Builders of small clamping, lifting and packing machines need a short linear actuator that runs on factory air. They buy it from a components supplier, who sells it from stock and will take 2,000 a year. The product is a compact double-acting pneumatic cylinder.

It bolts by its front face to a machine plate. The machine guides the load, throttles the exhaust and supplies air filtered to 40 micrometres. Workshop dust settles on the cylinder, and units may lie in store for months, so the air connections must stay clean. Each unit carries the supplier's label. Full load and full speed need not occur together.

The maker has a general machine shop with sheet-metal, welding and assembly areas. It buys castings, forgings, profiles, mouldings, springs, coatings and standard parts from outside.

| Need | Target or limit |
|---|---|
| Stroke | 25 mm |
| Working push at 5 bar | 589 N |
| Load moved along the rod, upward or downward | 50 kg |
| Top speed | 500 mm/s |
| Energy stopped at either end without outside help | 1 J |
| Air pressure | 10 bar maximum, 15 bar proof |
| Temperature | -10 to 60 °C |
| Life | 5 million cycles |
| Length with rod in | 100 mm at most |
| Width, height | 75 mm, 80 mm at most |
| Mass | 1 kg at most |
| Front mounting | four M6 screws on a 44.5 mm square |
| Rod end | internal M10 x 1.5, 16 mm deep (ISO 21287) |
| Air connections | two Rc1/8 (ISO 7-1), on one side |
| Position sensing | round 4 mm magnetic switches, 3.5 mT pull-in, usable from any side left open |
| Works cost | €30 at most |

**Design reasoning**

**How much piston the load needs**

I plan to use no more than 60% of the ideal air force, which leaves the rest for friction, back pressure and acceleration. A working push of 589 N then needs 589 / 0.6 = 982 N. At 5 bar (0.5 N/mm²) that is 1,963 mm², a 50 mm bore.

A 40 mm bore gives 628 N ideal, or 377 N of working push. A 63 mm bore with 7 mm walls would be 77 mm wide, over the limit, and would use 59% more air.

The load may also hang from the rod, so the pull counts too. With a 20 mm rod the pull area is 1,649 mm² and the pull is 825 N. Fifty kilograms weigh 490 N, which is 59% of that. A 25 mm rod would raise this to 67%.

**One blind body instead of a tube and two covers**

The usual layout is a through-bored tube with a cover at each end. A rear cover with a 6.5 mm spigot behind the piston would add 6.5 mm, for 95.5 mm overall. That still fits, but it brings another turned piece, another O-ring and another joint that can leak. The cost limit decides: the body is bored blind, with a 6 mm rear wall left in one piece. The price is a blind bore to hone and about 0.3 kg of chips per body (1,963 mm² x 56.5 mm x 2.7 g/cm³).

The front must open for assembly. It is closed by a separate block that carries the rod's bush, its seals and the mounting threads. Four M4 x 65 screws pass through the body's corners from the rear.

**Stopping 1 J in 1.5 mm**

The stop must absorb 50 kg at 200 mm/s (0.5 x 50 x 0.2² = 1 J). Air cushions with a 10 mm spear at each end would make the cylinder about 106 mm long, which is too much. Urethane bumpers cost 1.5 mm at each end.

Each bumper is a ring of 42 x 30 x 3.5 mm. Taken as a plain ring with an assumed modulus of 35 MPa, its rate is 35 x 679 / 3.5 = 6.8 kN/mm. The peak force is T + √(T² + 2kE), where T is the air force plus the weight.

- Rod in, rod pointing up, 10 bar: T = 2.14 kN, peak 6.4 kN, squeeze 0.94 mm.
- Rod out, rod pointing down, 10 bar: T = 2.45 kN, peak 6.9 kN, squeeze 1.01 mm.

At that modulus neither blow uses up the 1.5 mm; below about 21 MPa, which heat might cause, the forward one would. The cylinder hangs from its front block, so the 6.4 kN blow on the rear wall pulls on the screws. Their preload is 4 x 2.5 kN = 10 kN, and the joint stays shut at 20 °C. At -10 °C the aluminium's greater shrinkage leaves about 7 kN, and the bumper stiffens: that blow must still be worked out and may call for more torque. The forward blow loads the piston nut, which has 10 kN of preload too.

**Fitting 25 mm of stroke into 62.5 mm of body**

The bore is 56.5 mm deep and the block's spigot fills 6.5 mm, leaving 50 mm. The piston is 18 mm long, the magnet holder 4 mm, and the two bumpers stand out 1.5 mm each: 25 mm. The other 25 mm is stroke.

The piston nut is sunk in a recess so that it adds no length. The rod's end stands 4.5 mm before the block when retracted, which makes 89 mm overall.

**Air that still gets in at the ends**

The side wall over the bore is 7 mm thick, too little for a port drilled 9.4 mm deep. A 5 mm rib brings it to 12 mm and leaves 2.6 mm under the port. The rib's flat leaves only 1.6 mm beside the thread, so the taper thread has to do the sealing.

A 3 mm passage leads from each port to the bore. At 500 mm/s the piston displaces 982 cm³/s, which is 139 m/s through 7.1 mm², well below the speed of sound. Each passage is set 2.5 mm inward from its port, clear of the floor's R1.5 and of the spigot. The piston's rear end is relieved to 46 mm and the holder is 47 mm across, so neither covers its passage at rest. In service the piston seal never crosses one.

**Switches on four sides**

Two grooves in each face let the user fit switches wherever the machine leaves room. The grooves leave 4.7 mm of wall to the bore, with a hoop stress of 1.5 x 25 / 4.7 = 8 MPa at proof pressure. The block closes their front ends, so switches enter from the rear.

A 49 mm ring magnet runs 0.5 mm under the bore's wall. I estimate 4.8 mT on a groove's axis, and 3.7 mT when hot at the worst tolerances. This is still to be tested.

**Guiding the rod**

The rod runs in a 15 mm composite bush, 6 mm of which sits inside the spigot. An acetal ring carries the piston, so aluminium does not rub on aluminium. The two bearings are 45 mm apart with the rod in, but only 20 mm with it out. A side force at the extended tip then loads the bush with (50 + 20) / 20 = 3.5 times itself. That is why the machine's own guide must carry side loads.

**Processes for 2,000 a year**

- The body is 6063-T6 extrusion. About 125 m of finished length a year repays a die, which saves milling eight undercut grooves per body. The bore is honed and hard anodised for life.
- The block has no switch grooves, so it is milled from 6061-T6 square bar. Its spigot, bush seat and seal grooves are turned in one clamping to keep them concentric.
- Piston and holder are turned from 6061-T6. The rod is C45 steel, turned, ground and hard chromed.
- One injection-moulded bumper serves both ends, so one mould is enough.

**What is bought**

The bush, nitrile seals, O-rings, acetal ring, magnet, nut and screws are bought. The rod and piston seals are rated for 16 bar, above the proof pressure. Push-in plugs keep the ports clean in store. There are no cables on the unit. Its two air lines leave from the rib, 49.5 mm apart.

**Assembly and service**

1. Press the bush into the block and fit rod seal, wiper and O-ring.
2. Snap a bumper into the holder. Fit the piston's seal, acetal ring, magnet and O-ring, then snap in its bumper.
3. Slide the block onto the rod from the piston end, over a 20 degree lead-in, so that no lip passes the flats.
4. Add holder, piston and nut, holding the rod by its flats. Tighten to 25 N m.
5. Push this cartridge into the greased body and fit the four screws from the rear.
6. Fit plugs and label, and pack the unit with its instruction sheet.

For service, the same four screws release the whole cartridge. The rear face must be reachable for that.

**Check against the brief**

*Force and motion.* Stroke: met, 25 mm. Working push: met, 589 N at 60% of the ideal force. Load: met at 5 bar, with 59% of the pull in the worse direction. Speed: to be tested. At 500 mm/s the 1 J limit allows 8 kg in all, or about 7.7 kg of load.

*End stops.* To be tested, because the bumper's modulus is assumed; it must first be measured at -10 and 60 °C. Fifty kilograms at 500 mm/s carries 6.25 J and would bottom the bumpers at 10 bar, so such loads need the machine's shock absorbers. The rear wall's corner should see about 70 MPa in the rated blow, an estimate that ignores the nearby port.

*Pressure.* To be tested for leaks. At 15 bar the rear wall bears 0.75 x 1.5 x (25 / 6)² = 20 MPa, and each screw carries 736 N against its 2.5 kN preload.

*Temperature and life.* To be tested, above all the piston's web, which the blows bend both ways. Before that, its stress and the rear corner's must be set against fatigue strength at 5 million blows.

*Size and mass.* Met: 89 mm long (limit 100), 64 mm wide (75), and 70.3 mm high over the plugs (80). Mass is estimated at 870 g against 1 kg, to be confirmed by weighing.

*Interfaces.* M6 pattern (44.5 mm square), M10 rod end (16 mm deep) and Rc1/8 ports (both on the rib): met. Label: drawn blank; the supplier's artwork must be asked for. Sensing: to be tested. The hot worst case leaves only 0.2 mT over the switch's 3.5 mT; if it falls short, the magnet must be stronger.

*Cost.* Not costed; quotes and machining times must be added up against the €30. The one-piece rear wall, extruded grooves, shared bumper and stock seals serve it.

Two limits remain for the user. The rod drifts if air is lost, and nothing but seal friction keeps it from turning.

With 50 kg on a vertical rod the drift can be a fall: a torn hose may drop the load 25 mm onto a hand. The instruction sheet, which isn't among the product's parts yet, must therefore call for a lock on the machine's guide for work under the load, and for a pilot-operated check valve at the port whose air carries it, with no hose between. The user tests the valve by cutting the air with 50 kg held up and nobody beneath, and vents it by hand, with the load propped, before loosening the four screws. Lock and valve are parts of the machine and are not sold with the cylinder. Where they are left out, the load can still fall. This stays open: the supplier has yet to say whether it will sell the valve with cylinders for vertical loads.

design.py (build123d, millimetres) builds the pieces and their assembly, and ends with product, the parts list, where each made piece names the folder of its shop programs. Its other words: bodies: what moves as one, the first standing still; joins: how the copies of a body hold; joints: a tree, each at 0 in the pose drawn; holds_by: the pair that keeps a setting, or hand, or load; loose: taken away before the rest moves; flexible: thin and springy; stops: copies that meet at the end of a range; order: each copy with the way it comes from, and how far; show: about six seconds of the product at work; yearly: how many are made in a year; spec: the ratings, loads, sizes and flows of such a product; drives: what moves each axis; tools: tool points with their payload; tolerances: datums, sizes and fits that matter, by piece.

FILE: design.py
"""Compact double-acting air cylinder with a front guide block: 50 bore, 25 stroke.

Round pieces are built about z, which is the rod's axis and points to the rod end; the port rib is on +y.
"""
import math

from build123d import *


# Cylinder
BORE = 50  # H8 as finished: it is honed oversize, hard anodised and polished
STROKE = 25
EDGE = 0.2  # broken edges
RIM = 0.3  # chamfers of the block's front face and of seats for rubber
LEAD = 0.5  # chamfers of pilots and turned corners
POINT_ANGLE = 140  # of the twist drills

# Profile of the body; the front block shares only its square and corner circle
SQUARE = 64
CORNER_D = 79
RIB_W, RIB_H, RIB_R = 15, 5, 1
SLOT_PITCH, SLOT_MOUTH, SLOT_D, SLOT_SUNK = 26, 3.2, 4.2, 3  # C-slots for round 4 mm cylinder switches
DIE_R = 0.4  # least radius of the extrusion
RIB_TOP = SQUARE / 2 + RIB_H

# Body
BODY_L = 62.5
REAR_WALL, FLOOR_R = 6, 1.5  # the rated blow on the bumper puts about 70 MPa into this corner
BORE_LEAD, BORE_LEAD_ANGLE = 1.2, 30  # opens wider than the unsqueezed piston seal
PORT_END = 6.5  # from each end of the body
# Rc1/8 to ISO 7-1, taper 1:16, gauge plane on the rib's top: R1/8 fittings seal in the thread, as the rib has no room for a sealing face
PORT_D, PORT_PITCH, PORT_TAP_DRILL = 9.73, 0.907, 8.4  # drawn plain at the gauge diameter
PORT_THREAD_L, PORT_DRILL_L = 8, 9.4  # flat-bottomed; at 3 to 5 N m a fitting goes in about 5.5
PASSAGE_D = 3  # passes the exhaust at 500 mm/s
PASSAGE_OFFSET = 2.5  # the passages open clear of the floor's radius and of the spigot
PORTS = (PORT_END, BODY_L - PORT_END)
PASSAGES = (PORTS[0] + PASSAGE_OFFSET, PORTS[1] - PASSAGE_OFFSET)

# Tie screws, ISO 4762 M4 x 65
TIE_SQUARE = 48.5
TIE_D, TIE_PITCH, TIE_TAP_DRILL, TIE_CLEAR = 4, 0.7, 3.3, 4.5
TIE_L = 65
TIE_HEAD_D, TIE_HEAD_H, TIE_KEY, TIE_KEY_DEPTH = 7, 4, 3, 2.2
TIE_CBORE_D, TIE_CBORE_L = 8, 4.2
TIE_THREAD_L, TIE_DRILL_L = 8, 9.2  # in the block

# Front block; z = 0 is the face that meets the body
BLOCK_L = 22
MOUNT_SQUARE = 44.5
MOUNT_D, MOUNT_PITCH, MOUNT_TAP_DRILL = 6, 1, 5  # M6
MOUNT_THREAD_L, MOUNT_DRILL_L = 9, 10.6
SPIGOT_D, SPIGOT_L = BORE - 0.04, 6.5  # the middle of 50 f7, anodised
CORD = 1.5  # of both O-rings
GLAND_DEPTH, GLAND_W = 1.15, 2  # 23% squeeze (11 to 30% at the limits), 77% fill
COVER_RING_ID, COVER_GLAND_Z = 47, -4
COVER_GLAND_D = BORE - 2 * GLAND_DEPTH
BUSH_ID, BUSH_OD, BUSH_L = 20, 23, 15  # wrapped bush to ISO 3547, as fitted: it is sold oversize for an H7 seat
BUSH_SHOULDER_Z = 9
THROAT_D = 20.5  # lands beside the rod seal
SEAL_GROOVE_D = 26  # for rod seal and wiper
ROD_SEAL_Z, ROD_SEAL_GROOVE_W, ROD_SEAL_H = 11, 4.5, 4
WIPER_Z, WIPER_GROOVE_W = 17.3, 3.2
MOUTH_D = 22
LIP = 0.3  # each sealing lip is drawn this far into the face that it presses on

# Piston; z = 0 is its rear face
PISTON_D, PISTON_L = 49.5, 18
RELIEF_D, PISTON_RELIEF_L = 46, 3  # stands back from the rear air passage
PISTON_SEAL_ID, PISTON_SEAL_W = 41, 3
PISTON_SEAL_Z, PISTON_SEAL_GROOVE_W = 4.5, 3.5  # 12% squeeze, 83% fill
WEAR_ID, WEAR_OD, WEAR_W, WEAR_GAP = 47, BORE - 0.1, 4, 2  # sold with a wall of 1.42 to 1.47: 0.06 to 0.24 of play in the bore
WEAR_Z, WEAR_GROOVE_W = 9.5, WEAR_W + 0.2
PILOT_D = 13  # reamed H7; it and its O-ring pass clear over the stub's thread
PISTON_GLAND_D = PILOT_D + 2 * GLAND_DEPTH
NUT_RECESS_D, NUT_RECESS_L = 26, 12  # takes an 18 mm socket
RECESS_R = 1.5  # at the recess's floor, which the blows at the stroke's ends bend both ways
NUT_AF, NUT_H = 18, 10.8  # full hexagon nut M12 x 1.25

# Bumpers of 90 Shore A urethane, and their undercut seats; they bear near the bore's wall, where the rear wall is stiff
BUMPER_ID, BUMPER_OD, BUMPER_H = 30, 42, 3.5
BUMPER_MODULUS = 35  # MPa, squeezed between greased faces
BEAD_D, BEAD_H = BUMPER_OD + 1, 1
CHANNELS, CHANNEL_W, CHANNEL_DEPTH = 6, 2.5, 0.8  # let air under the seated piston
SEAT_L, UNDERCUT_D, UNDERCUT_W = 2, BEAD_D + 0.2, BEAD_H + 0.2
BUMPER_PROUD = BUMPER_H - SEAT_L
DRAFT = 2  # of bumper and plug, degrees

# Magnet, on the piston's hub, and the holder that shuts it in; the holder takes up what the stroke leaves of the bore
MAGNET_OD, MAGNET_ID, MAGNET_H = 49, 38, 3  # each within 0.1; it runs close under the bore's wall, so that its field reaches the switches
HUB_D, HUB_L = MAGNET_ID - 0.3, MAGNET_H + 0.2  # the nut's force passes the magnet by
HOLDER_D = 47  # leaves the front air passage open
SKIRT_L = PISTON_L - HUB_L
PISTON_X = REAR_WALL + BUMPER_PROUD
HOLDER_X = PISTON_X + PISTON_L
HOLDER_L = BODY_L - SPIGOT_L - BUMPER_PROUD - STROKE - HOLDER_X

# Rod; z = 0 is the end of its threaded stub
ROD_D = 19.97  # the middle of 20 f7, over 20 micrometres of chrome
ROD_OUT = 4.5  # before the block, retracted
ROD_TURN = 42
TIP_CHAMFER_L, TIP_CHAMFER_R = 0.8, 1.1
SEAL_LEAD, SEAL_LEAD_ANGLE = 2, 20  # at the shoulder, over which wiper and rod seal go on; it starts 0.4 inside their free lips
FLATS_AF, FLATS_L, FLATS_R = 17, 3.5, 1  # they stay outside the wiper when the rear bumper is squeezed
TIP_D, TIP_PITCH, TIP_TAP_DRILL = 10, 1.5, 8.5  # M10 x 1.5, the female rod end of ISO 21287
TIP_THREAD_L, TIP_DRILL_L = 16, 20  # that standard's depth for a 50 bore
STUB_D = PILOT_D - 0.025  # the middle of 13 f7
STUB_THREAD_D, STUB_PITCH, STUB_CHAMFER = 12, 1.25, 0.9  # M12 x 1.25
STUB_THREAD_L, STUB_RELIEF_W, STUB_RELIEF_D = 10, 2.5, 10.2
PILOT_Z = STUB_THREAD_L + STUB_RELIEF_W
ROD_X = PISTON_X  # the stub ends flush with the piston
SHOULDER_X = HOLDER_X + HOLDER_L - SEAT_L
TIP_X = BODY_L + BLOCK_L + ROD_OUT
STUB_L, ROD_L = SHOULDER_X - ROD_X, TIP_X - ROD_X

# Port plug, a stock push-in thread protector; z = 0 is the underside of its flange
PLUG_FLANGE_D, PLUG_FLANGE_H, PLUG_RIM_R = 11.4, 1.3, 0.6
PLUG_DISH_D, PLUG_LEDGE_D, PLUG_LEDGE_Z, PLUG_HOLE_D = 9, 7.8, 0.4, 5.6
PLUG_SHANK_D, PLUG_SHANK_L, PLUG_FLOOR = PORT_TAP_DRILL - 0.1, 5.5, 1.3
PLUG_RIBS, PLUG_RIB_R, PLUG_RIB_L = 4, 0.7, 1.5  # crush ribs
PLUG_GRIP_D, PLUG_TAPER = 8.8, 5  # over the ribs: the thread's crests bite 0.15 into each, so that a thumb seats it

# Label
LABEL_L, LABEL_W, LABEL_T, LABEL_R = 20, 15, 0.1, 1
LABEL_X, LABEL_Y = 26.5, 15.5

CORNER_Y = math.sqrt(CORNER_D**2 - SQUARE**2) / 2  # where a flat meets the corner circle
UP = (Align.CENTER, Align.CENTER, Align.MIN)
DOWN = (Align.CENTER, Align.CENTER, Align.MAX)


def tan(degrees):
    return math.tan(math.radians(degrees))


def point_length(d):
    return d / 2 / tan(POINT_ANGLE / 2)


def circles(part, d, z):
    """The round edges about z of that diameter at that height."""
    return part.edges().filter_by(GeomType.CIRCLE).filter_by(lambda e: abs(2 * e.radius - d) < 1e-3 and (e.arc_center - Vector(0, 0, z)).length < 1e-3)


def tapped_hole(d, thread_l, drill_d, drill_l, flat=False):
    """The room of a countersunk blind tapped hole, from z = 0 downward."""
    with BuildPart() as hole:
        with BuildSketch(Plane.XZ):
            Polygon((0, 0), (0, -drill_l - (0 if flat else point_length(drill_d))), (drill_d / 2, -drill_l), (drill_d / 2, -thread_l),
                    (d / 2, -thread_l), (d / 2, -EDGE), (d / 2 + EDGE, 0), align=None)
        revolve(axis=Axis.Z)
    return hole.part


def bumper_seat():
    """The room of a bumper's undercut seat, from z = 0 downward."""
    with BuildPart() as seat:
        with BuildSketch(Plane.XZ):
            Polygon((0, 0), (0, -SEAT_L), (UNDERCUT_D / 2, -SEAT_L), (UNDERCUT_D / 2, UNDERCUT_W - SEAT_L), (BUMPER_OD / 2, UNDERCUT_W - SEAT_L),
                    (BUMPER_OD / 2, -RIM), (BUMPER_OD / 2 + RIM, 0), align=None)
        revolve(axis=Axis.Z)
    return seat.part


def groove(root_d, outer_d, z, width):
    """The room of an outside groove with broken edges."""
    r, top = root_d / 2, outer_d / 2
    with BuildPart() as room:
        with BuildSketch(Plane.XZ):
            Polygon((r, z), (top - EDGE, z), (top + EDGE, z - 2 * EDGE), (top + EDGE, z + width + 2 * EDGE), (top - EDGE, z + width), (r, z + width), align=None)
        revolve(axis=Axis.Z)
    return room.part


def body_profile():
    """The extruded section: the square with round corners, the port rib and eight switch slots."""
    with BuildSketch() as profile:
        Rectangle(SQUARE, SQUARE)
        Circle(CORNER_D / 2, mode=Mode.INTERSECT)
        with Locations((0, SQUARE / 2)):
            Rectangle(RIB_W, RIB_H, align=(Align.CENTER, Align.MIN))
        fillet(profile.vertices().group_by(Axis.Y)[-1], RIB_R)
        with PolarLocations(SQUARE / 2 - SLOT_SUNK, 4):
            with GridLocations(0, SLOT_PITCH, 1, 2):
                Circle(SLOT_D / 2, mode=Mode.SUBTRACT)
                Rectangle(SLOT_SUNK + 1, SLOT_MOUTH, align=(Align.MIN, Align.CENTER), mode=Mode.SUBTRACT)
        fillet(profile.vertices().filter_by(lambda v: min(abs(v.X), abs(v.Y)) < CORNER_Y - 1 and v.Y < SQUARE / 2 + 1), DIE_R)
    return profile.sketch


def make_body():
    with BuildPart() as body:
        extrude(body_profile(), amount=BODY_L)
        with Locations((0, 0, REAR_WALL)):
            Cylinder(BORE / 2, BODY_L, align=UP, mode=Mode.SUBTRACT)
        fillet(circles(body, BORE, REAR_WALL), FLOOR_R)
        with Locations((0, 0, BODY_L)):
            Cone(BORE / 2, BORE / 2 + BORE_LEAD * tan(BORE_LEAD_ANGLE), BORE_LEAD, align=DOWN, mode=Mode.SUBTRACT)
        with Locations(-Plane.XY):
            with GridLocations(TIE_SQUARE, TIE_SQUARE, 2, 2):
                CounterBoreHole(TIE_CLEAR / 2, TIE_CBORE_D / 2, TIE_CBORE_L)
                Cone(TIE_CBORE_D / 2, TIE_CBORE_D / 2 + EDGE, EDGE, align=DOWN, mode=Mode.SUBTRACT)
        with Locations(*[Plane((0, RIB_TOP, z), z_dir=(0, 1, 0)) for z in PORTS]):
            add(tapped_hole(PORT_D, PORT_THREAD_L, PORT_TAP_DRILL, PORT_DRILL_L, flat=True), mode=Mode.SUBTRACT)
        with Locations(*[Plane((0, RIB_TOP, z), z_dir=(0, 1, 0)) for z in PASSAGES]):
            Hole(PASSAGE_D / 2, RIB_TOP - BORE / 2 + 1)
    return body.part


def make_front_block():
    with BuildPart() as block:
        with BuildSketch():
            Rectangle(SQUARE, SQUARE)
            Circle(CORNER_D / 2, mode=Mode.INTERSECT)
        extrude(amount=BLOCK_L)
        chamfer(block.edges().group_by(Axis.Z)[-1], RIM)
        chamfer(block.edges().group_by(Axis.Z)[0], EDGE)
        # spigot and O-ring gland
        Cylinder(SPIGOT_D / 2, SPIGOT_L, align=DOWN)
        chamfer(circles(block, SPIGOT_D, -SPIGOT_L), LEAD)
        add(groove(COVER_GLAND_D, SPIGOT_D, COVER_GLAND_Z, GLAND_W), mode=Mode.SUBTRACT)
        # the rod's way: bush seat, throat, rod seal groove, wiper groove, mouth
        for d, z0, z1 in ((BUSH_OD, -SPIGOT_L, BUSH_SHOULDER_Z), (THROAT_D, BUSH_SHOULDER_Z, WIPER_Z), (SEAL_GROOVE_D, ROD_SEAL_Z, ROD_SEAL_Z + ROD_SEAL_GROOVE_W),
                          (SEAL_GROOVE_D, WIPER_Z, WIPER_Z + WIPER_GROOVE_W), (MOUTH_D, WIPER_Z, BLOCK_L)):
            with Locations((0, 0, z0)):
                Cylinder(d / 2, z1 - z0, align=UP, mode=Mode.SUBTRACT)
        chamfer(circles(block, BUSH_OD, -SPIGOT_L), LEAD)
        chamfer(circles(block, MOUTH_D, BLOCK_L), RIM)
        with Locations((0, 0, BLOCK_L)):
            with GridLocations(MOUNT_SQUARE, MOUNT_SQUARE, 2, 2):
                add(tapped_hole(MOUNT_D, MOUNT_THREAD_L, MOUNT_TAP_DRILL, MOUNT_DRILL_L), mode=Mode.SUBTRACT)
        with Locations(-Plane.XY):
            with GridLocations(TIE_SQUARE, TIE_SQUARE, 2, 2):
                add(tapped_hole(TIE_D, TIE_THREAD_L, TIE_TAP_DRILL, TIE_DRILL_L), mode=Mode.SUBTRACT)
    return block.part


def make_piston_rod():
    with BuildPart() as rod:
        with BuildSketch(Plane.XZ):
            Polygon((0, 0), (STUB_THREAD_D / 2 - STUB_CHAMFER, 0), (STUB_THREAD_D / 2, STUB_CHAMFER), (STUB_THREAD_D / 2, PILOT_Z), (STUB_D / 2, PILOT_Z + LEAD),
                    (STUB_D / 2, STUB_L), (ROD_D / 2 - SEAL_LEAD * tan(SEAL_LEAD_ANGLE), STUB_L), (ROD_D / 2, STUB_L + SEAL_LEAD),
                    (ROD_D / 2, ROD_L - TIP_CHAMFER_L), (ROD_D / 2 - TIP_CHAMFER_R, ROD_L), (0, ROD_L), align=None)
        revolve(axis=Axis.Z)
        with BuildSketch(Plane.XZ):  # thread relief
            with Locations((STUB_RELIEF_D / 2, STUB_THREAD_L)):
                Rectangle(STUB_D, STUB_RELIEF_W, align=(Align.MIN, Align.MIN))
        revolve(axis=Axis.Z, mode=Mode.SUBTRACT)
        with Locations((0, 0, ROD_L)):
            add(tapped_hole(TIP_D, TIP_THREAD_L, TIP_TAP_DRILL, TIP_DRILL_L), mode=Mode.SUBTRACT)
        with BuildSketch(Plane.YZ):
            with Locations((0, ROD_L)):
                with GridLocations(FLATS_AF + ROD_D, 0, 2, 1):
                    RectangleRounded(ROD_D, 2 * FLATS_L, FLATS_R)
        extrude(amount=ROD_D, both=True, mode=Mode.SUBTRACT)
    return rod.part


def make_piston():
    with BuildPart() as piston:
        Cylinder(RELIEF_D / 2, PISTON_RELIEF_L, align=UP)
        with Locations((0, 0, PISTON_RELIEF_L)):
            Cylinder(PISTON_D / 2, SKIRT_L - PISTON_RELIEF_L, align=UP)
        with Locations((0, 0, SKIRT_L)):
            Cylinder(HUB_D / 2, HUB_L, align=UP)
        for d, z in ((RELIEF_D, 0), (PISTON_D, PISTON_RELIEF_L), (PISTON_D, SKIRT_L), (HUB_D, PISTON_L)):
            chamfer(circles(piston, d, z), LEAD)
        add(groove(PISTON_SEAL_ID, PISTON_D, PISTON_SEAL_Z, PISTON_SEAL_GROOVE_W), mode=Mode.SUBTRACT)
        add(groove(WEAR_ID, PISTON_D, WEAR_Z, WEAR_GROOVE_W), mode=Mode.SUBTRACT)
        with Locations(-Plane.XY):
            add(bumper_seat(), mode=Mode.SUBTRACT)
            Hole(NUT_RECESS_D / 2, NUT_RECESS_L)
        fillet(circles(piston, NUT_RECESS_D, NUT_RECESS_L), RECESS_R)
        with Locations((0, 0, PISTON_L)):
            CounterBoreHole(PILOT_D / 2, PISTON_GLAND_D / 2, GLAND_W)
        chamfer(circles(piston, PISTON_GLAND_D, PISTON_L) + circles(piston, PILOT_D, PISTON_L - GLAND_W), RIM)
    return piston.part


def make_magnet_holder():
    with BuildPart() as holder:
        Cylinder(HOLDER_D / 2, HOLDER_L, align=UP)
        with Locations((0, 0, HOLDER_L)):
            add(bumper_seat(), mode=Mode.SUBTRACT)
            Hole(PILOT_D / 2)
        chamfer(circles(holder, HOLDER_D, HOLDER_L) + circles(holder, PILOT_D, HOLDER_L - SEAT_L), LEAD)
        chamfer(circles(holder, HOLDER_D, 0) + circles(holder, PILOT_D, 0), EDGE)
    return holder.part


def make_bumper():
    lean = tan(DRAFT)
    with BuildPart() as bumper:
        with BuildSketch(Plane.XZ) as section:
            Polygon((BUMPER_ID / 2, 0), (BEAD_D / 2 - LEAD, 0), (BEAD_D / 2, LEAD), (BEAD_D / 2, BEAD_H), (BUMPER_OD / 2, BEAD_H),
                    (BUMPER_OD / 2 - lean * (BUMPER_H - BEAD_H), BUMPER_H), (BUMPER_ID / 2 + lean * BUMPER_H, BUMPER_H), align=None)
            fillet(section.vertices().group_by(Axis.Y)[-1], LEAD)
        revolve(axis=Axis.Z)
        with BuildSketch(*[Plane.XZ.rotated((0, 0, k * 360 / CHANNELS)) for k in range(CHANNELS)]):
            with Locations((0, BUMPER_H)):
                Ellipse(CHANNEL_W / 2, CHANNEL_DEPTH)
        extrude(amount=BEAD_D / 2, mode=Mode.SUBTRACT)
    return bumper.part


def make_port_plug():
    lean, floor = tan(DRAFT), PLUG_FLOOR - PLUG_SHANK_L
    ramp = PLUG_SHANK_L - PLUG_RIB_L - 2 * LEAD
    with BuildPart() as plug:
        with BuildSketch(Plane.XZ) as section:
            Polygon((0, -PLUG_SHANK_L), (PLUG_SHANK_D / 2 - lean * PLUG_SHANK_L - LEAD, -PLUG_SHANK_L), (PLUG_SHANK_D / 2 - lean * (PLUG_SHANK_L - 2 * LEAD), 2 * LEAD - PLUG_SHANK_L),
                    (PLUG_SHANK_D / 2, -LEAD), (PLUG_SHANK_D / 2 + LEAD, 0), (PLUG_FLANGE_D / 2, 0), (PLUG_FLANGE_D / 2 - lean * PLUG_FLANGE_H, PLUG_FLANGE_H),
                    (PLUG_DISH_D / 2, PLUG_FLANGE_H), (PLUG_LEDGE_D / 2, PLUG_LEDGE_Z), (PLUG_HOLE_D / 2, 0), (PLUG_HOLE_D / 2 + lean * floor, floor), (0, floor), align=None)
            fillet(section.vertices().group_by(Axis.Y)[-1], PLUG_RIM_R)
            fillet(section.vertices().filter_by(lambda v: abs(v.Y - floor) < 1e-3 and v.X > 0), PLUG_RIM_R)
        revolve(axis=Axis.Z)
        with PolarLocations(PLUG_GRIP_D / 2 - PLUG_RIB_R, PLUG_RIBS):
            Cylinder(PLUG_RIB_R, PLUG_RIB_L, align=DOWN)
            with Locations((0, 0, -PLUG_RIB_L)):
                Cone(PLUG_RIB_R - ramp * tan(PLUG_TAPER), PLUG_RIB_R, ramp, align=DOWN)
    return plug.part


def make_rod_bush():
    with BuildPart() as bush:
        Cylinder(BUSH_OD / 2, BUSH_L, align=UP)
        chamfer(bush.edges().filter_by(GeomType.CIRCLE), 1, tan(20), reference=bush.faces().filter_by(GeomType.CYLINDER)[0])
        Cylinder(BUSH_ID / 2, BUSH_L, align=UP, mode=Mode.SUBTRACT)
        chamfer(circles(bush, BUSH_ID, 0) + circles(bush, BUSH_ID, BUSH_L), 0.3)
        with Locations((0, BUSH_OD / 2, 0)):
            Box(0.3, BUSH_OD / 2, BUSH_L, align=UP, mode=Mode.SUBTRACT)  # the butt joint, on the unloaded side
    return bush.part


def make_rod_seal():
    """U-cup; its heel lies on z = 0 and its lips open to +z."""
    r, out, h = ROD_D / 2, SEAL_GROOVE_D / 2, ROD_SEAL_H
    mid = (r + out) / 2
    with BuildPart() as seal:
        with BuildSketch(Plane.XZ):
            Polygon((r + 0.1, 0), (out - 0.1, 0), (out - 0.1, h / 2), (out + LIP, h - 0.6), (out - 0.3, h), (mid + 0.7, h), (mid + 0.2, h / 2),
                    (mid - 0.2, h / 2), (mid - 0.7, h), (r + 0.3, h), (r - LIP, h - 0.6), (r + 0.1, h / 2), align=None)
        revolve(axis=Axis.Z)
    return seal.part


def make_wiper():
    """Its foot fills the groove from z = 0, and its lip ends flush with the block."""
    r, out, mouth, tip = ROD_D / 2, SEAL_GROOVE_D / 2, MOUTH_D / 2, BLOCK_L - WIPER_Z
    foot = WIPER_GROOVE_W - 0.1
    with BuildPart() as wiper:
        with BuildSketch(Plane.XZ):
            Polygon((r + 0.5, 0), (out + LIP, 0), (out + LIP, foot), (mouth, foot), (mouth - 0.1, tip - 0.4), (mouth - 0.5, tip),
                    (r - LIP, tip), (r - LIP, tip - 0.4), (r + 0.2, foot), align=None)
        revolve(axis=Axis.Z)
    return wiper.part


def make_piston_seal():
    """Narrow two-way seal: a round crown and a foot, with a springy waist between them."""
    root, crown, half = PISTON_SEAL_ID / 2 - LIP, BORE / 2 + LIP, PISTON_SEAL_W / 2
    waist = (root + crown) / 2
    with BuildPart() as seal:
        with BuildSketch(Plane.XZ):
            with Locations((waist, 0)):
                RectangleRounded(crown - root, PISTON_SEAL_W, 0.9)
            with Locations((waist, half), (waist, -half)):
                Circle(0.7, mode=Mode.SUBTRACT)
        revolve(axis=Axis.Z)
    return seal.part


def make_wear_ring():
    with BuildPart() as ring:
        with BuildSketch():
            Circle(WEAR_OD / 2)
            Circle(WEAR_ID / 2, mode=Mode.SUBTRACT)
        extrude(amount=WEAR_W)
        chamfer(ring.edges().filter_by(GeomType.CIRCLE), 0.3)
        with Locations(Location((0, WEAR_OD / 2, WEAR_W / 2), (0, 45, 0))):
            Box(WEAR_GAP, WEAR_W, 3 * WEAR_W, mode=Mode.SUBTRACT)  # the scarf cut
    return ring.part


def make_magnet():
    with BuildPart() as magnet:
        with BuildSketch():
            Circle(MAGNET_OD / 2)
            Circle(MAGNET_ID / 2, mode=Mode.SUBTRACT)
        extrude(amount=MAGNET_H)
        chamfer(magnet.edges().filter_by(GeomType.CIRCLE), 0.3)
    return magnet.part


def make_cover_o_ring():
    with BuildPart() as ring:
        Torus((COVER_RING_ID + CORD) / 2, CORD / 2)
    return ring.part


def make_piston_o_ring():
    with BuildPart() as ring:
        Torus((PILOT_D + CORD) / 2, CORD / 2)
    return ring.part


def make_piston_nut():
    with BuildPart() as nut:
        with BuildSketch():
            RegularPolygon(NUT_AF / 2, 6, major_radius=False)
            Circle(STUB_THREAD_D / 2, mode=Mode.SUBTRACT)
        extrude(amount=NUT_H)
        with BuildSketch(Plane.XZ):
            Polygon((0, 0), (NUT_AF / 2, 0), (NUT_AF / 2 + 2, 2 * tan(30)), (NUT_AF / 2 + 2, NUT_H - 2 * tan(30)), (NUT_AF / 2, NUT_H), (0, NUT_H), align=None)
        revolve(axis=Axis.Z, mode=Mode.INTERSECT)
    return nut.part


def make_tie_screw():
    with BuildPart() as screw:
        Cylinder(TIE_HEAD_D / 2, TIE_HEAD_H, align=UP)
        Cylinder(TIE_D / 2, TIE_L, align=DOWN)
        chamfer(circles(screw, TIE_HEAD_D, TIE_HEAD_H) + circles(screw, TIE_D, -TIE_L), TIE_D / 10)
        with BuildSketch(Plane.XY.offset(TIE_HEAD_H)):
            RegularPolygon(TIE_KEY / 2, 6, major_radius=False)
        extrude(amount=-TIE_KEY_DEPTH, mode=Mode.SUBTRACT)
    return screw.part


def make_label():
    """As stuck on: over the top flat and on round the corner."""
    r = CORNER_D / 2
    end = math.asin(CORNER_Y / r) + (LABEL_W - CORNER_Y + LABEL_Y) / r
    with BuildPart() as label:
        with BuildSketch():
            Rectangle(SQUARE + 2 * LABEL_T, SQUARE + 2 * LABEL_T)
            Circle(r + LABEL_T, mode=Mode.INTERSECT)
            with BuildSketch(mode=Mode.SUBTRACT):
                Rectangle(SQUARE, SQUARE)
                Circle(r, mode=Mode.INTERSECT)
            Polygon((0, 0), (SQUARE * math.sin(end), SQUARE * math.cos(end)), (LABEL_Y, SQUARE), (LABEL_Y, SQUARE / 2 - 1), align=None, mode=Mode.INTERSECT)
        extrude(amount=LABEL_L)
        fillet(label.edges().filter_by(lambda e: e.length < 1.5 * LABEL_T), LABEL_R)
    return label.part


AXIS_Z = SQUARE / 2


def ahead(x):
    """On the rod's axis at x, with the piece's z toward the rod end and its y up."""
    return Location(Plane((x, 0, AXIS_Z), x_dir=(0, 1, 0), z_dir=(1, 0, 0)))


def astern(x):
    """The same, with the piece's z toward the rear."""
    return ahead(x) * Rot(0, 180, 0)


if __name__ == "__main__":
    bumper, plug, screw = make_bumper(), make_port_plug(), make_tie_screw()
    assembly = Compound(children=[
        ahead(0) * make_body(),  # Body-1
        ahead(BODY_L) * make_front_block(),  # Front block-1
        ahead(BODY_L + BUSH_SHOULDER_Z - BUSH_L) * make_rod_bush(),  # Rod bush-1
        astern(BODY_L + ROD_SEAL_Z + ROD_SEAL_GROOVE_W) * make_rod_seal(),  # Rod seal-1
        ahead(BODY_L + WIPER_Z) * make_wiper(),  # Wiper-1
        ahead(BODY_L + COVER_GLAND_Z + GLAND_W / 2) * make_cover_o_ring(),  # Cover O-ring-1
        *[astern(TIE_CBORE_L) * place * screw for place in GridLocations(TIE_SQUARE, TIE_SQUARE, 2, 2)],  # Tie screw
        ahead(ROD_X) * Rot(0, 0, ROD_TURN) * make_piston_rod(),  # Piston rod-1
        ahead(PISTON_X) * make_piston(),  # Piston-1
        ahead(HOLDER_X) * make_magnet_holder(),  # Magnet holder-1
        ahead(PISTON_X + SKIRT_L) * make_magnet(),  # Magnet-1
        ahead(PISTON_X + PISTON_SEAL_Z + PISTON_SEAL_GROOVE_W / 2) * make_piston_seal(),  # Piston seal-1
        ahead(PISTON_X + WEAR_Z + (WEAR_GROOVE_W - WEAR_W) / 2) * make_wear_ring(),  # Wear ring-1
        ahead(HOLDER_X - GLAND_W / 2) * make_piston_o_ring(),  # Piston O-ring-1
        astern(PISTON_X + NUT_RECESS_L) * make_piston_nut(),  # Piston nut-1
        astern(PISTON_X + SEAT_L) * bumper,  # Bumper-1
        ahead(SHOULDER_X) * bumper,  # Bumper-2
        *[Pos(x, 0, AXIS_Z + RIB_TOP) * plug for x in PORTS],  # Port plug
        ahead(LABEL_X) * make_label(),  # Label-1
    ])

RATED_BAR, MOST_BAR, PROOF_BAR = 5, 10, 15
PISTON_AREA = math.pi * BORE**2 / 4
PAYLOAD_KG, TOP_SPEED = 50, 500
# As on every cylinder with fixed bumpers, load and speed share one limit: the energy at the stroke's end. It lets 50 kg arrive at 200 mm/s,
# and 7.7 kg at 500 mm/s; the host machine's exhaust throttles set the speed, and its shock absorbers stop anything more.
IMPACT_JOULES = 1
BUMPER_RATE = BUMPER_MODULUS * math.pi * (BUMPER_OD**2 - BUMPER_ID**2) / 4 / BUMPER_H
THRUST = (PISTON_AREA - math.pi * BUSH_ID**2 / 4) * MOST_BAR / 10 + 9.81 * PAYLOAD_KG
BLOW = round(THRUST + math.sqrt(THRUST**2 + 2000 * IMPACT_JOULES * BUMPER_RATE), -2)
FORE, AFT, ABOVE = [1, 0, 0], [-1, 0, 0], [0, 0, 1]
TIE_SCREWS = [f"Tie screw-{n}" for n in range(1, 5)]
PLUG_LIFT = 15


def square_pattern(side):
    return [(x * side / 2, y * side / 2) for x, y in ((1, 1), (-1, 1), (-1, -1), (1, -1))]


def thread(male, d, pitch, start, end):
    return {"male": male, "d": d, "pitch": pitch, "from": list(start), "to": list(end)}


def fit(d, z, size, **more):
    """The tolerance of a round face about the piece's axis, on its size as drawn."""
    return {"at": [d / 2, 0, z], "d": d, "size": size, **more}


product = {
    "name": "Compact double-acting pneumatic cylinder, 50 bore x 25 stroke",
    "yearly": 2000,
    "pieces": {
        "Body": {"folder": "body", "material": "aluminium 6063-T6", "finish": "#242121 anodised",
                 "threads": [{**thread(False, PORT_D, PORT_PITCH, (0, RIB_TOP, z), (0, RIB_TOP - PORT_THREAD_L, z)), "taper": "1:16"} for z in PORTS]},
        "Front block": {"folder": "front_block", "material": "aluminium 6061-T6", "finish": "#222022 anodised",
                        "threads": [thread(False, MOUNT_D, MOUNT_PITCH, (x, y, BLOCK_L), (x, y, BLOCK_L - MOUNT_THREAD_L)) for x, y in square_pattern(MOUNT_SQUARE)]
                        + [thread(False, TIE_D, TIE_PITCH, (x, y, 0), (x, y, TIE_THREAD_L)) for x, y in square_pattern(TIE_SQUARE)]},
        "Piston rod": {"folder": "piston_rod", "material": "steel C45", "finish": "chrome",
                       "threads": [thread(True, STUB_THREAD_D, STUB_PITCH, (0, 0, 0), (0, 0, STUB_THREAD_L)), thread(False, TIP_D, TIP_PITCH, (0, 0, ROD_L), (0, 0, ROD_L - TIP_THREAD_L))]},
        "Piston": {"folder": "piston", "material": "aluminium 6061-T6", "finish": "aluminium"},
        "Magnet holder": {"folder": "magnet_holder", "material": "aluminium 6061-T6", "finish": "aluminium"},
        "Bumper": {"folder": "bumper", "material": "TPU", "finish": "#c8a050 plastic"},
        "Port plug": {"bought": "push-in dust plug for 1/8 pipe threads, ribbed, flange 11.4, polyethylene", "material": "LDPE", "finish": "#1f5c40 plastic", "grams": 0.23},
        "Rod bush": {"bought": "wrapped composite bush 20 x 23 x 15", "material": "mild steel strip with sintered bronze and PTFE lining", "finish": "tin-plated steel", "grams": 11.4},
        "Rod seal": {"bought": "pneumatic rod seal 20 x 26 x 4, nitrile u-cup, 16 bar", "material": "rubber NBR", "finish": "black rubber", "grams": 0.9},
        "Wiper": {"bought": "rod wiper ring 20 x 26 x 3.1/4.7, nitrile", "material": "rubber NBR", "finish": "black rubber", "grams": 0.9},
        "Piston seal": {"bought": "pneumatic piston seal 50 x 41 x 3, double acting, nitrile, 16 bar", "material": "rubber NBR", "finish": "black rubber", "grams": 2.2},
        "Wear ring": {"bought": "split piston guide ring 50 x 47 x 4, acetal", "material": "acetal (POM)", "finish": "white plastic", "grams": 1.2, "flexible": True},
        "Magnet": {"bought": "bonded ferrite ring magnet 49 x 38 x 3, anisotropic, 0.25 T, magnetised along", "material": "bonded ferrite", "finish": "blackened grey ferrite", "grams": 8.2},
        "Cover O-ring": {"bought": "ORING 47x1.5", "material": "rubber NBR"},
        "Piston O-ring": {"bought": "ORING 13x1.5", "material": "rubber NBR"},
        "Piston nut": {"bought": "ISO4032 M12x1.25"},  # 25 N m (10 kN), with thread lock
        "Tie screw": {"bought": "ISO4762 M4x65", "finish": "blackened steel"},  # 12.9, 2 N m (2.5 kN each), with thread lock
        "Label": {"bought": "self-adhesive polyester label 20 x 15, blank", "material": "PET", "finish": "#e6dccb plastic", "grams": 0.04, "flexible": True},
    },
    "bodies": {
        "housing": ["Body-1", "Front block-1"],
        "piston rings": ["Piston seal-1", "Wear ring-1"],
        "rod": ["Piston rod-1", "Piston-1", "Magnet holder-1", "Magnet-1", "Piston O-ring-1", "Piston nut-1", "Bumper-1", "Bumper-2"],
        "rear plug": ["Port plug-1"],
        "front plug": ["Port plug-2"],
    },
    "joins": [
        ["Rod bush-1", "Front block-1", "press"],
        ["Bumper-1", "Piston-1", "snap"],
        ["Bumper-2", "Magnet holder-1", "snap"],
        ["Label-1", "Body-1", "glue"],
    ],
    "joints": [
        {"name": "stroke", "type": "slide", "on": "housing", "moves": "piston rings", "at": [BODY_L, 0, AXIS_Z], "axis": FORE, "range": [0, STROKE]},
        {"name": "rod spin", "type": "hinge", "on": "piston rings", "moves": "rod", "at": [PISTON_X + WEAR_Z, 0, AXIS_Z], "axis": FORE, "holds_by": ["Piston seal-1", "Piston-1"]},
        # The dust plugs are pulled before the air lines are screwed in.
        *[{"name": name, "type": "slide", "on": "housing", "moves": name, "at": [x, 0, AXIS_Z + RIB_TOP], "axis": ABOVE, "range": [0, PLUG_LIFT], "loose": True}
          for name, x in zip(("rear plug", "front plug"), PORTS)],
    ],
    "stops": [
        {"joint": "stroke", "at": 0, "between": ["Bumper-1", "Body-1"]},
        {"joint": "stroke", "at": STROKE, "between": ["Bumper-2", "Front block-1"]},
    ],
    # Supply: filtered air, 1.5 to 10 bar, from the host machine's five-port valve. The rear port extends the rod and the front port retracts it
    # (825 N at 5 bar). There is no electric part; the magnet works switches that the user slides into the slots.
    "drives": [{"joint": "stroke", "by": ["Body-1", "Piston seal-1"], "rated": round(PISTON_AREA * RATED_BAR / 10), "peak": round(PISTON_AREA * MOST_BAR / 10), "speed": TOP_SPEED, "brake": False}],
    "tools": [{"on": "Piston rod-1", "at": [TIP_X, 0, AXIS_Z], "payload_kg": PAYLOAD_KG}],  # lifted along the rod; the host machine guides the load
    # Seals, bumpers, wear ring, rod and bore are wiped with lithium-soap grease for pneumatics (NLGI 2) as they go together.
    "order": [
        {"group": "front cover", "steps": [
            {"put": ["Front block-1"]},
            {"put": ["Rod bush-1"], "from": AFT, "travel": 20},
            {"put": ["Rod seal-1"], "from": FORE, "travel": 15},
            {"put": ["Wiper-1"], "from": FORE, "travel": 10},
            {"put": ["Cover O-ring-1"], "from": AFT, "travel": 10},
        ]},
        {"group": "holder", "steps": [
            {"put": ["Magnet holder-1"]},
            {"put": ["Bumper-2"], "from": FORE, "travel": 8},
        ]},
        {"group": "piston", "steps": [
            {"put": ["Piston-1"]},
            {"put": ["Piston seal-1"], "from": AFT, "travel": 12},
            {"put": ["Wear ring-1"], "from": FORE, "travel": 14},
            {"put": ["Magnet-1"], "from": FORE, "travel": 8},
            {"put": ["Piston O-ring-1"], "from": FORE, "travel": 6},
            {"put": ["Bumper-1"], "from": AFT, "travel": 8},
        ]},
        # The cover goes on from the stub end, over the shoulder's lead-in: no lip passes the rod's tip or its flats, which hold it as the nut is tightened.
        {"group": "cartridge", "steps": [
            {"put": ["Piston rod-1"]},
            {"put": ["@front cover"], "from": AFT, "travel": 85},
            {"put": ["@holder"], "from": AFT, "travel": 30},
            {"put": ["@piston"], "from": AFT, "travel": 30},
            {"put": ["Piston nut-1"], "from": AFT, "travel": 20},
        ]},
        {"put": ["Body-1"]},
        {"put": ["@cartridge"], "from": FORE, "travel": 65},
        {"put": TIE_SCREWS, "from": AFT, "travel": 75},
        {"put": ["Port plug-1", "Port plug-2"], "from": ABOVE, "travel": PLUG_LIFT},
        {"put": ["Label-1"], "from": ABOVE, "travel": 15},
    ],
    "show": [
        {"move": {"rear plug": PLUG_LIFT, "front plug": PLUG_LIFT}, "seconds": 0.8},
        {"move": {"stroke": STROKE}, "seconds": 1.4},
        {"move": {"stroke": 0}, "seconds": 1.4},
        {"move": {"stroke": STROKE}, "seconds": 0.8},
        {"move": {"stroke": 0}, "seconds": 0.8},
        {"move": {"rear plug": 0, "front plug": 0}, "seconds": 0.8},
    ],
    # Sizes hold after coating. Spigot, rod and stub are drawn at the middle of f7, so that js7 gives that fit; the glands have the seal makers' h8, h9 and H9.
    "tolerances": {
        "Body": {"general": "ISO 2768-mK", "datums": [[0, SQUARE / 2, BODY_L], [BORE / 2, 0, BODY_L / 2]], "features": [
            fit(BORE, BODY_L / 2, "H8", ra=0.4),
        ]},
        "Front block": {"general": "ISO 2768-mK", "datums": [[(BORE + SQUARE) / 4, 0, 0], [SPIGOT_D / 2, 0, COVER_GLAND_Z - 1]], "features": [
            *[fit(SPIGOT_D, z, "js7", ra=0.8) for z in (COVER_GLAND_Z - 1, -1)],
            fit(COVER_GLAND_D, COVER_GLAND_Z + GLAND_W / 2, "h9", position=0.03, ra=0.8),
            fit(BUSH_OD, 0, "H7", position=0.03, ra=1.6),
            fit(THROAT_D, ROD_SEAL_Z - 1, "H11"),
            fit(SEAL_GROOVE_D, ROD_SEAL_Z + ROD_SEAL_GROOVE_W / 2, "H9", position=0.05, ra=0.8),
            fit(SEAL_GROOVE_D, WIPER_Z + WIPER_GROOVE_W / 2, "H9", position=0.05, ra=1.6),
        ]},
        "Piston rod": {"general": "ISO 2768-mK", "datums": [[ROD_D / 2, 0, ROD_L / 2], [(STUB_D + ROD_D) / 4, 0, STUB_L]], "features": [
            fit(ROD_D, ROD_L / 2, "js7", ra=0.2),
            fit(STUB_D, STUB_L - 2, "js7", position=0.03, ra=0.8),
        ]},
        "Piston": {"general": "ISO 2768-mK", "datums": [[HUB_D / 3, 0, PISTON_L], [PILOT_D / 2, 0, NUT_RECESS_L + 2]], "features": [
            fit(PILOT_D, NUT_RECESS_L + 2, "H7", ra=1.6),
            fit(WEAR_ID, WEAR_Z + WEAR_GROOVE_W / 2, "h8", position=0.03, ra=1.6),
            fit(PISTON_SEAL_ID, PISTON_SEAL_Z + PISTON_SEAL_GROOVE_W / 2, "h9", position=0.03, ra=0.8),
            *[fit(PISTON_D, z, "h9") for z in (PISTON_SEAL_Z - LEAD, WEAR_Z - LEAD, WEAR_Z + WEAR_GROOVE_W + 2 * EDGE)],
            fit(PISTON_GLAND_D, PISTON_L - GLAND_W / 2, "H9", position=0.05, ra=0.8),
            fit(HUB_D, PISTON_L - HUB_L / 2, "h11"),
            fit(BUMPER_OD, (RIM + SEAT_L - UNDERCUT_W) / 2, "H11"),
            fit(UNDERCUT_D, SEAT_L - UNDERCUT_W / 2, "H11"),
        ]},
        "Magnet holder": {"general": "ISO 2768-mK", "datums": [[HUB_D / 3, 0, 0], [PILOT_D / 2, 0, 1]], "features": [
            fit(PILOT_D, 1, "H7", ra=1.6),
            fit(BUMPER_OD, HOLDER_L - (RIM + SEAT_L - UNDERCUT_W) / 2, "H11"),
            fit(UNDERCUT_D, HOLDER_L - SEAT_L + UNDERCUT_W / 2, "H11"),
        ]},
    },
    "spec": {
        "size": [TIP_X, SQUARE, SQUARE + RIB_H + PLUG_FLANGE_H],
        "grams": 870,
        "celsius": [-10, 60],
        "impact_joules": IMPACT_JOULES,
        "mates": [["Body-1", "Rc1/8"], ["Piston rod-1", "M10"], ["Front block-1", "M6"], ["Front block-1", f"holes {MOUNT_SQUARE}"]],
        "work": [{"drive": "stroke", "by": "fluid", "out": "stroke", "travel": STROKE, "newtons": 589, "rated": round(PISTON_AREA * RATED_BAR / 10)}],
        # The stroke's force is air pressure on the piston's faces; bush and wear ring take any side load, and the seals carry none of either.
        "loads": [{"in": "Body-1", "bar": PROOF_BAR}, {"joint": "stroke", "newtons": round(PISTON_AREA * MOST_BAR / 10)},
                  {"on": "Piston rod-1", "newtons": BLOW, "way": AFT, "at": [TIP_X, 0, AXIS_Z]}],
        "flows": [
            {"of": "air", "bar": MOST_BAR, "in": [PORTS[0], 0, AXIS_Z + RIB_TOP - PORT_THREAD_L], "out": [REAR_WALL + BUMPER_PROUD / 2, 0, AXIS_Z - RELIEF_D / 2], "bore": PASSAGE_D},
            {"of": "air", "bar": MOST_BAR, "in": [PORTS[1], 0, AXIS_Z + RIB_TOP - PORT_THREAD_L], "out": [BODY_L - SPIGOT_L - BUMPER_PROUD / 2, 0, AXIS_Z - RELIEF_D / 2], "bore": PASSAGE_D},
        ],
    },
}
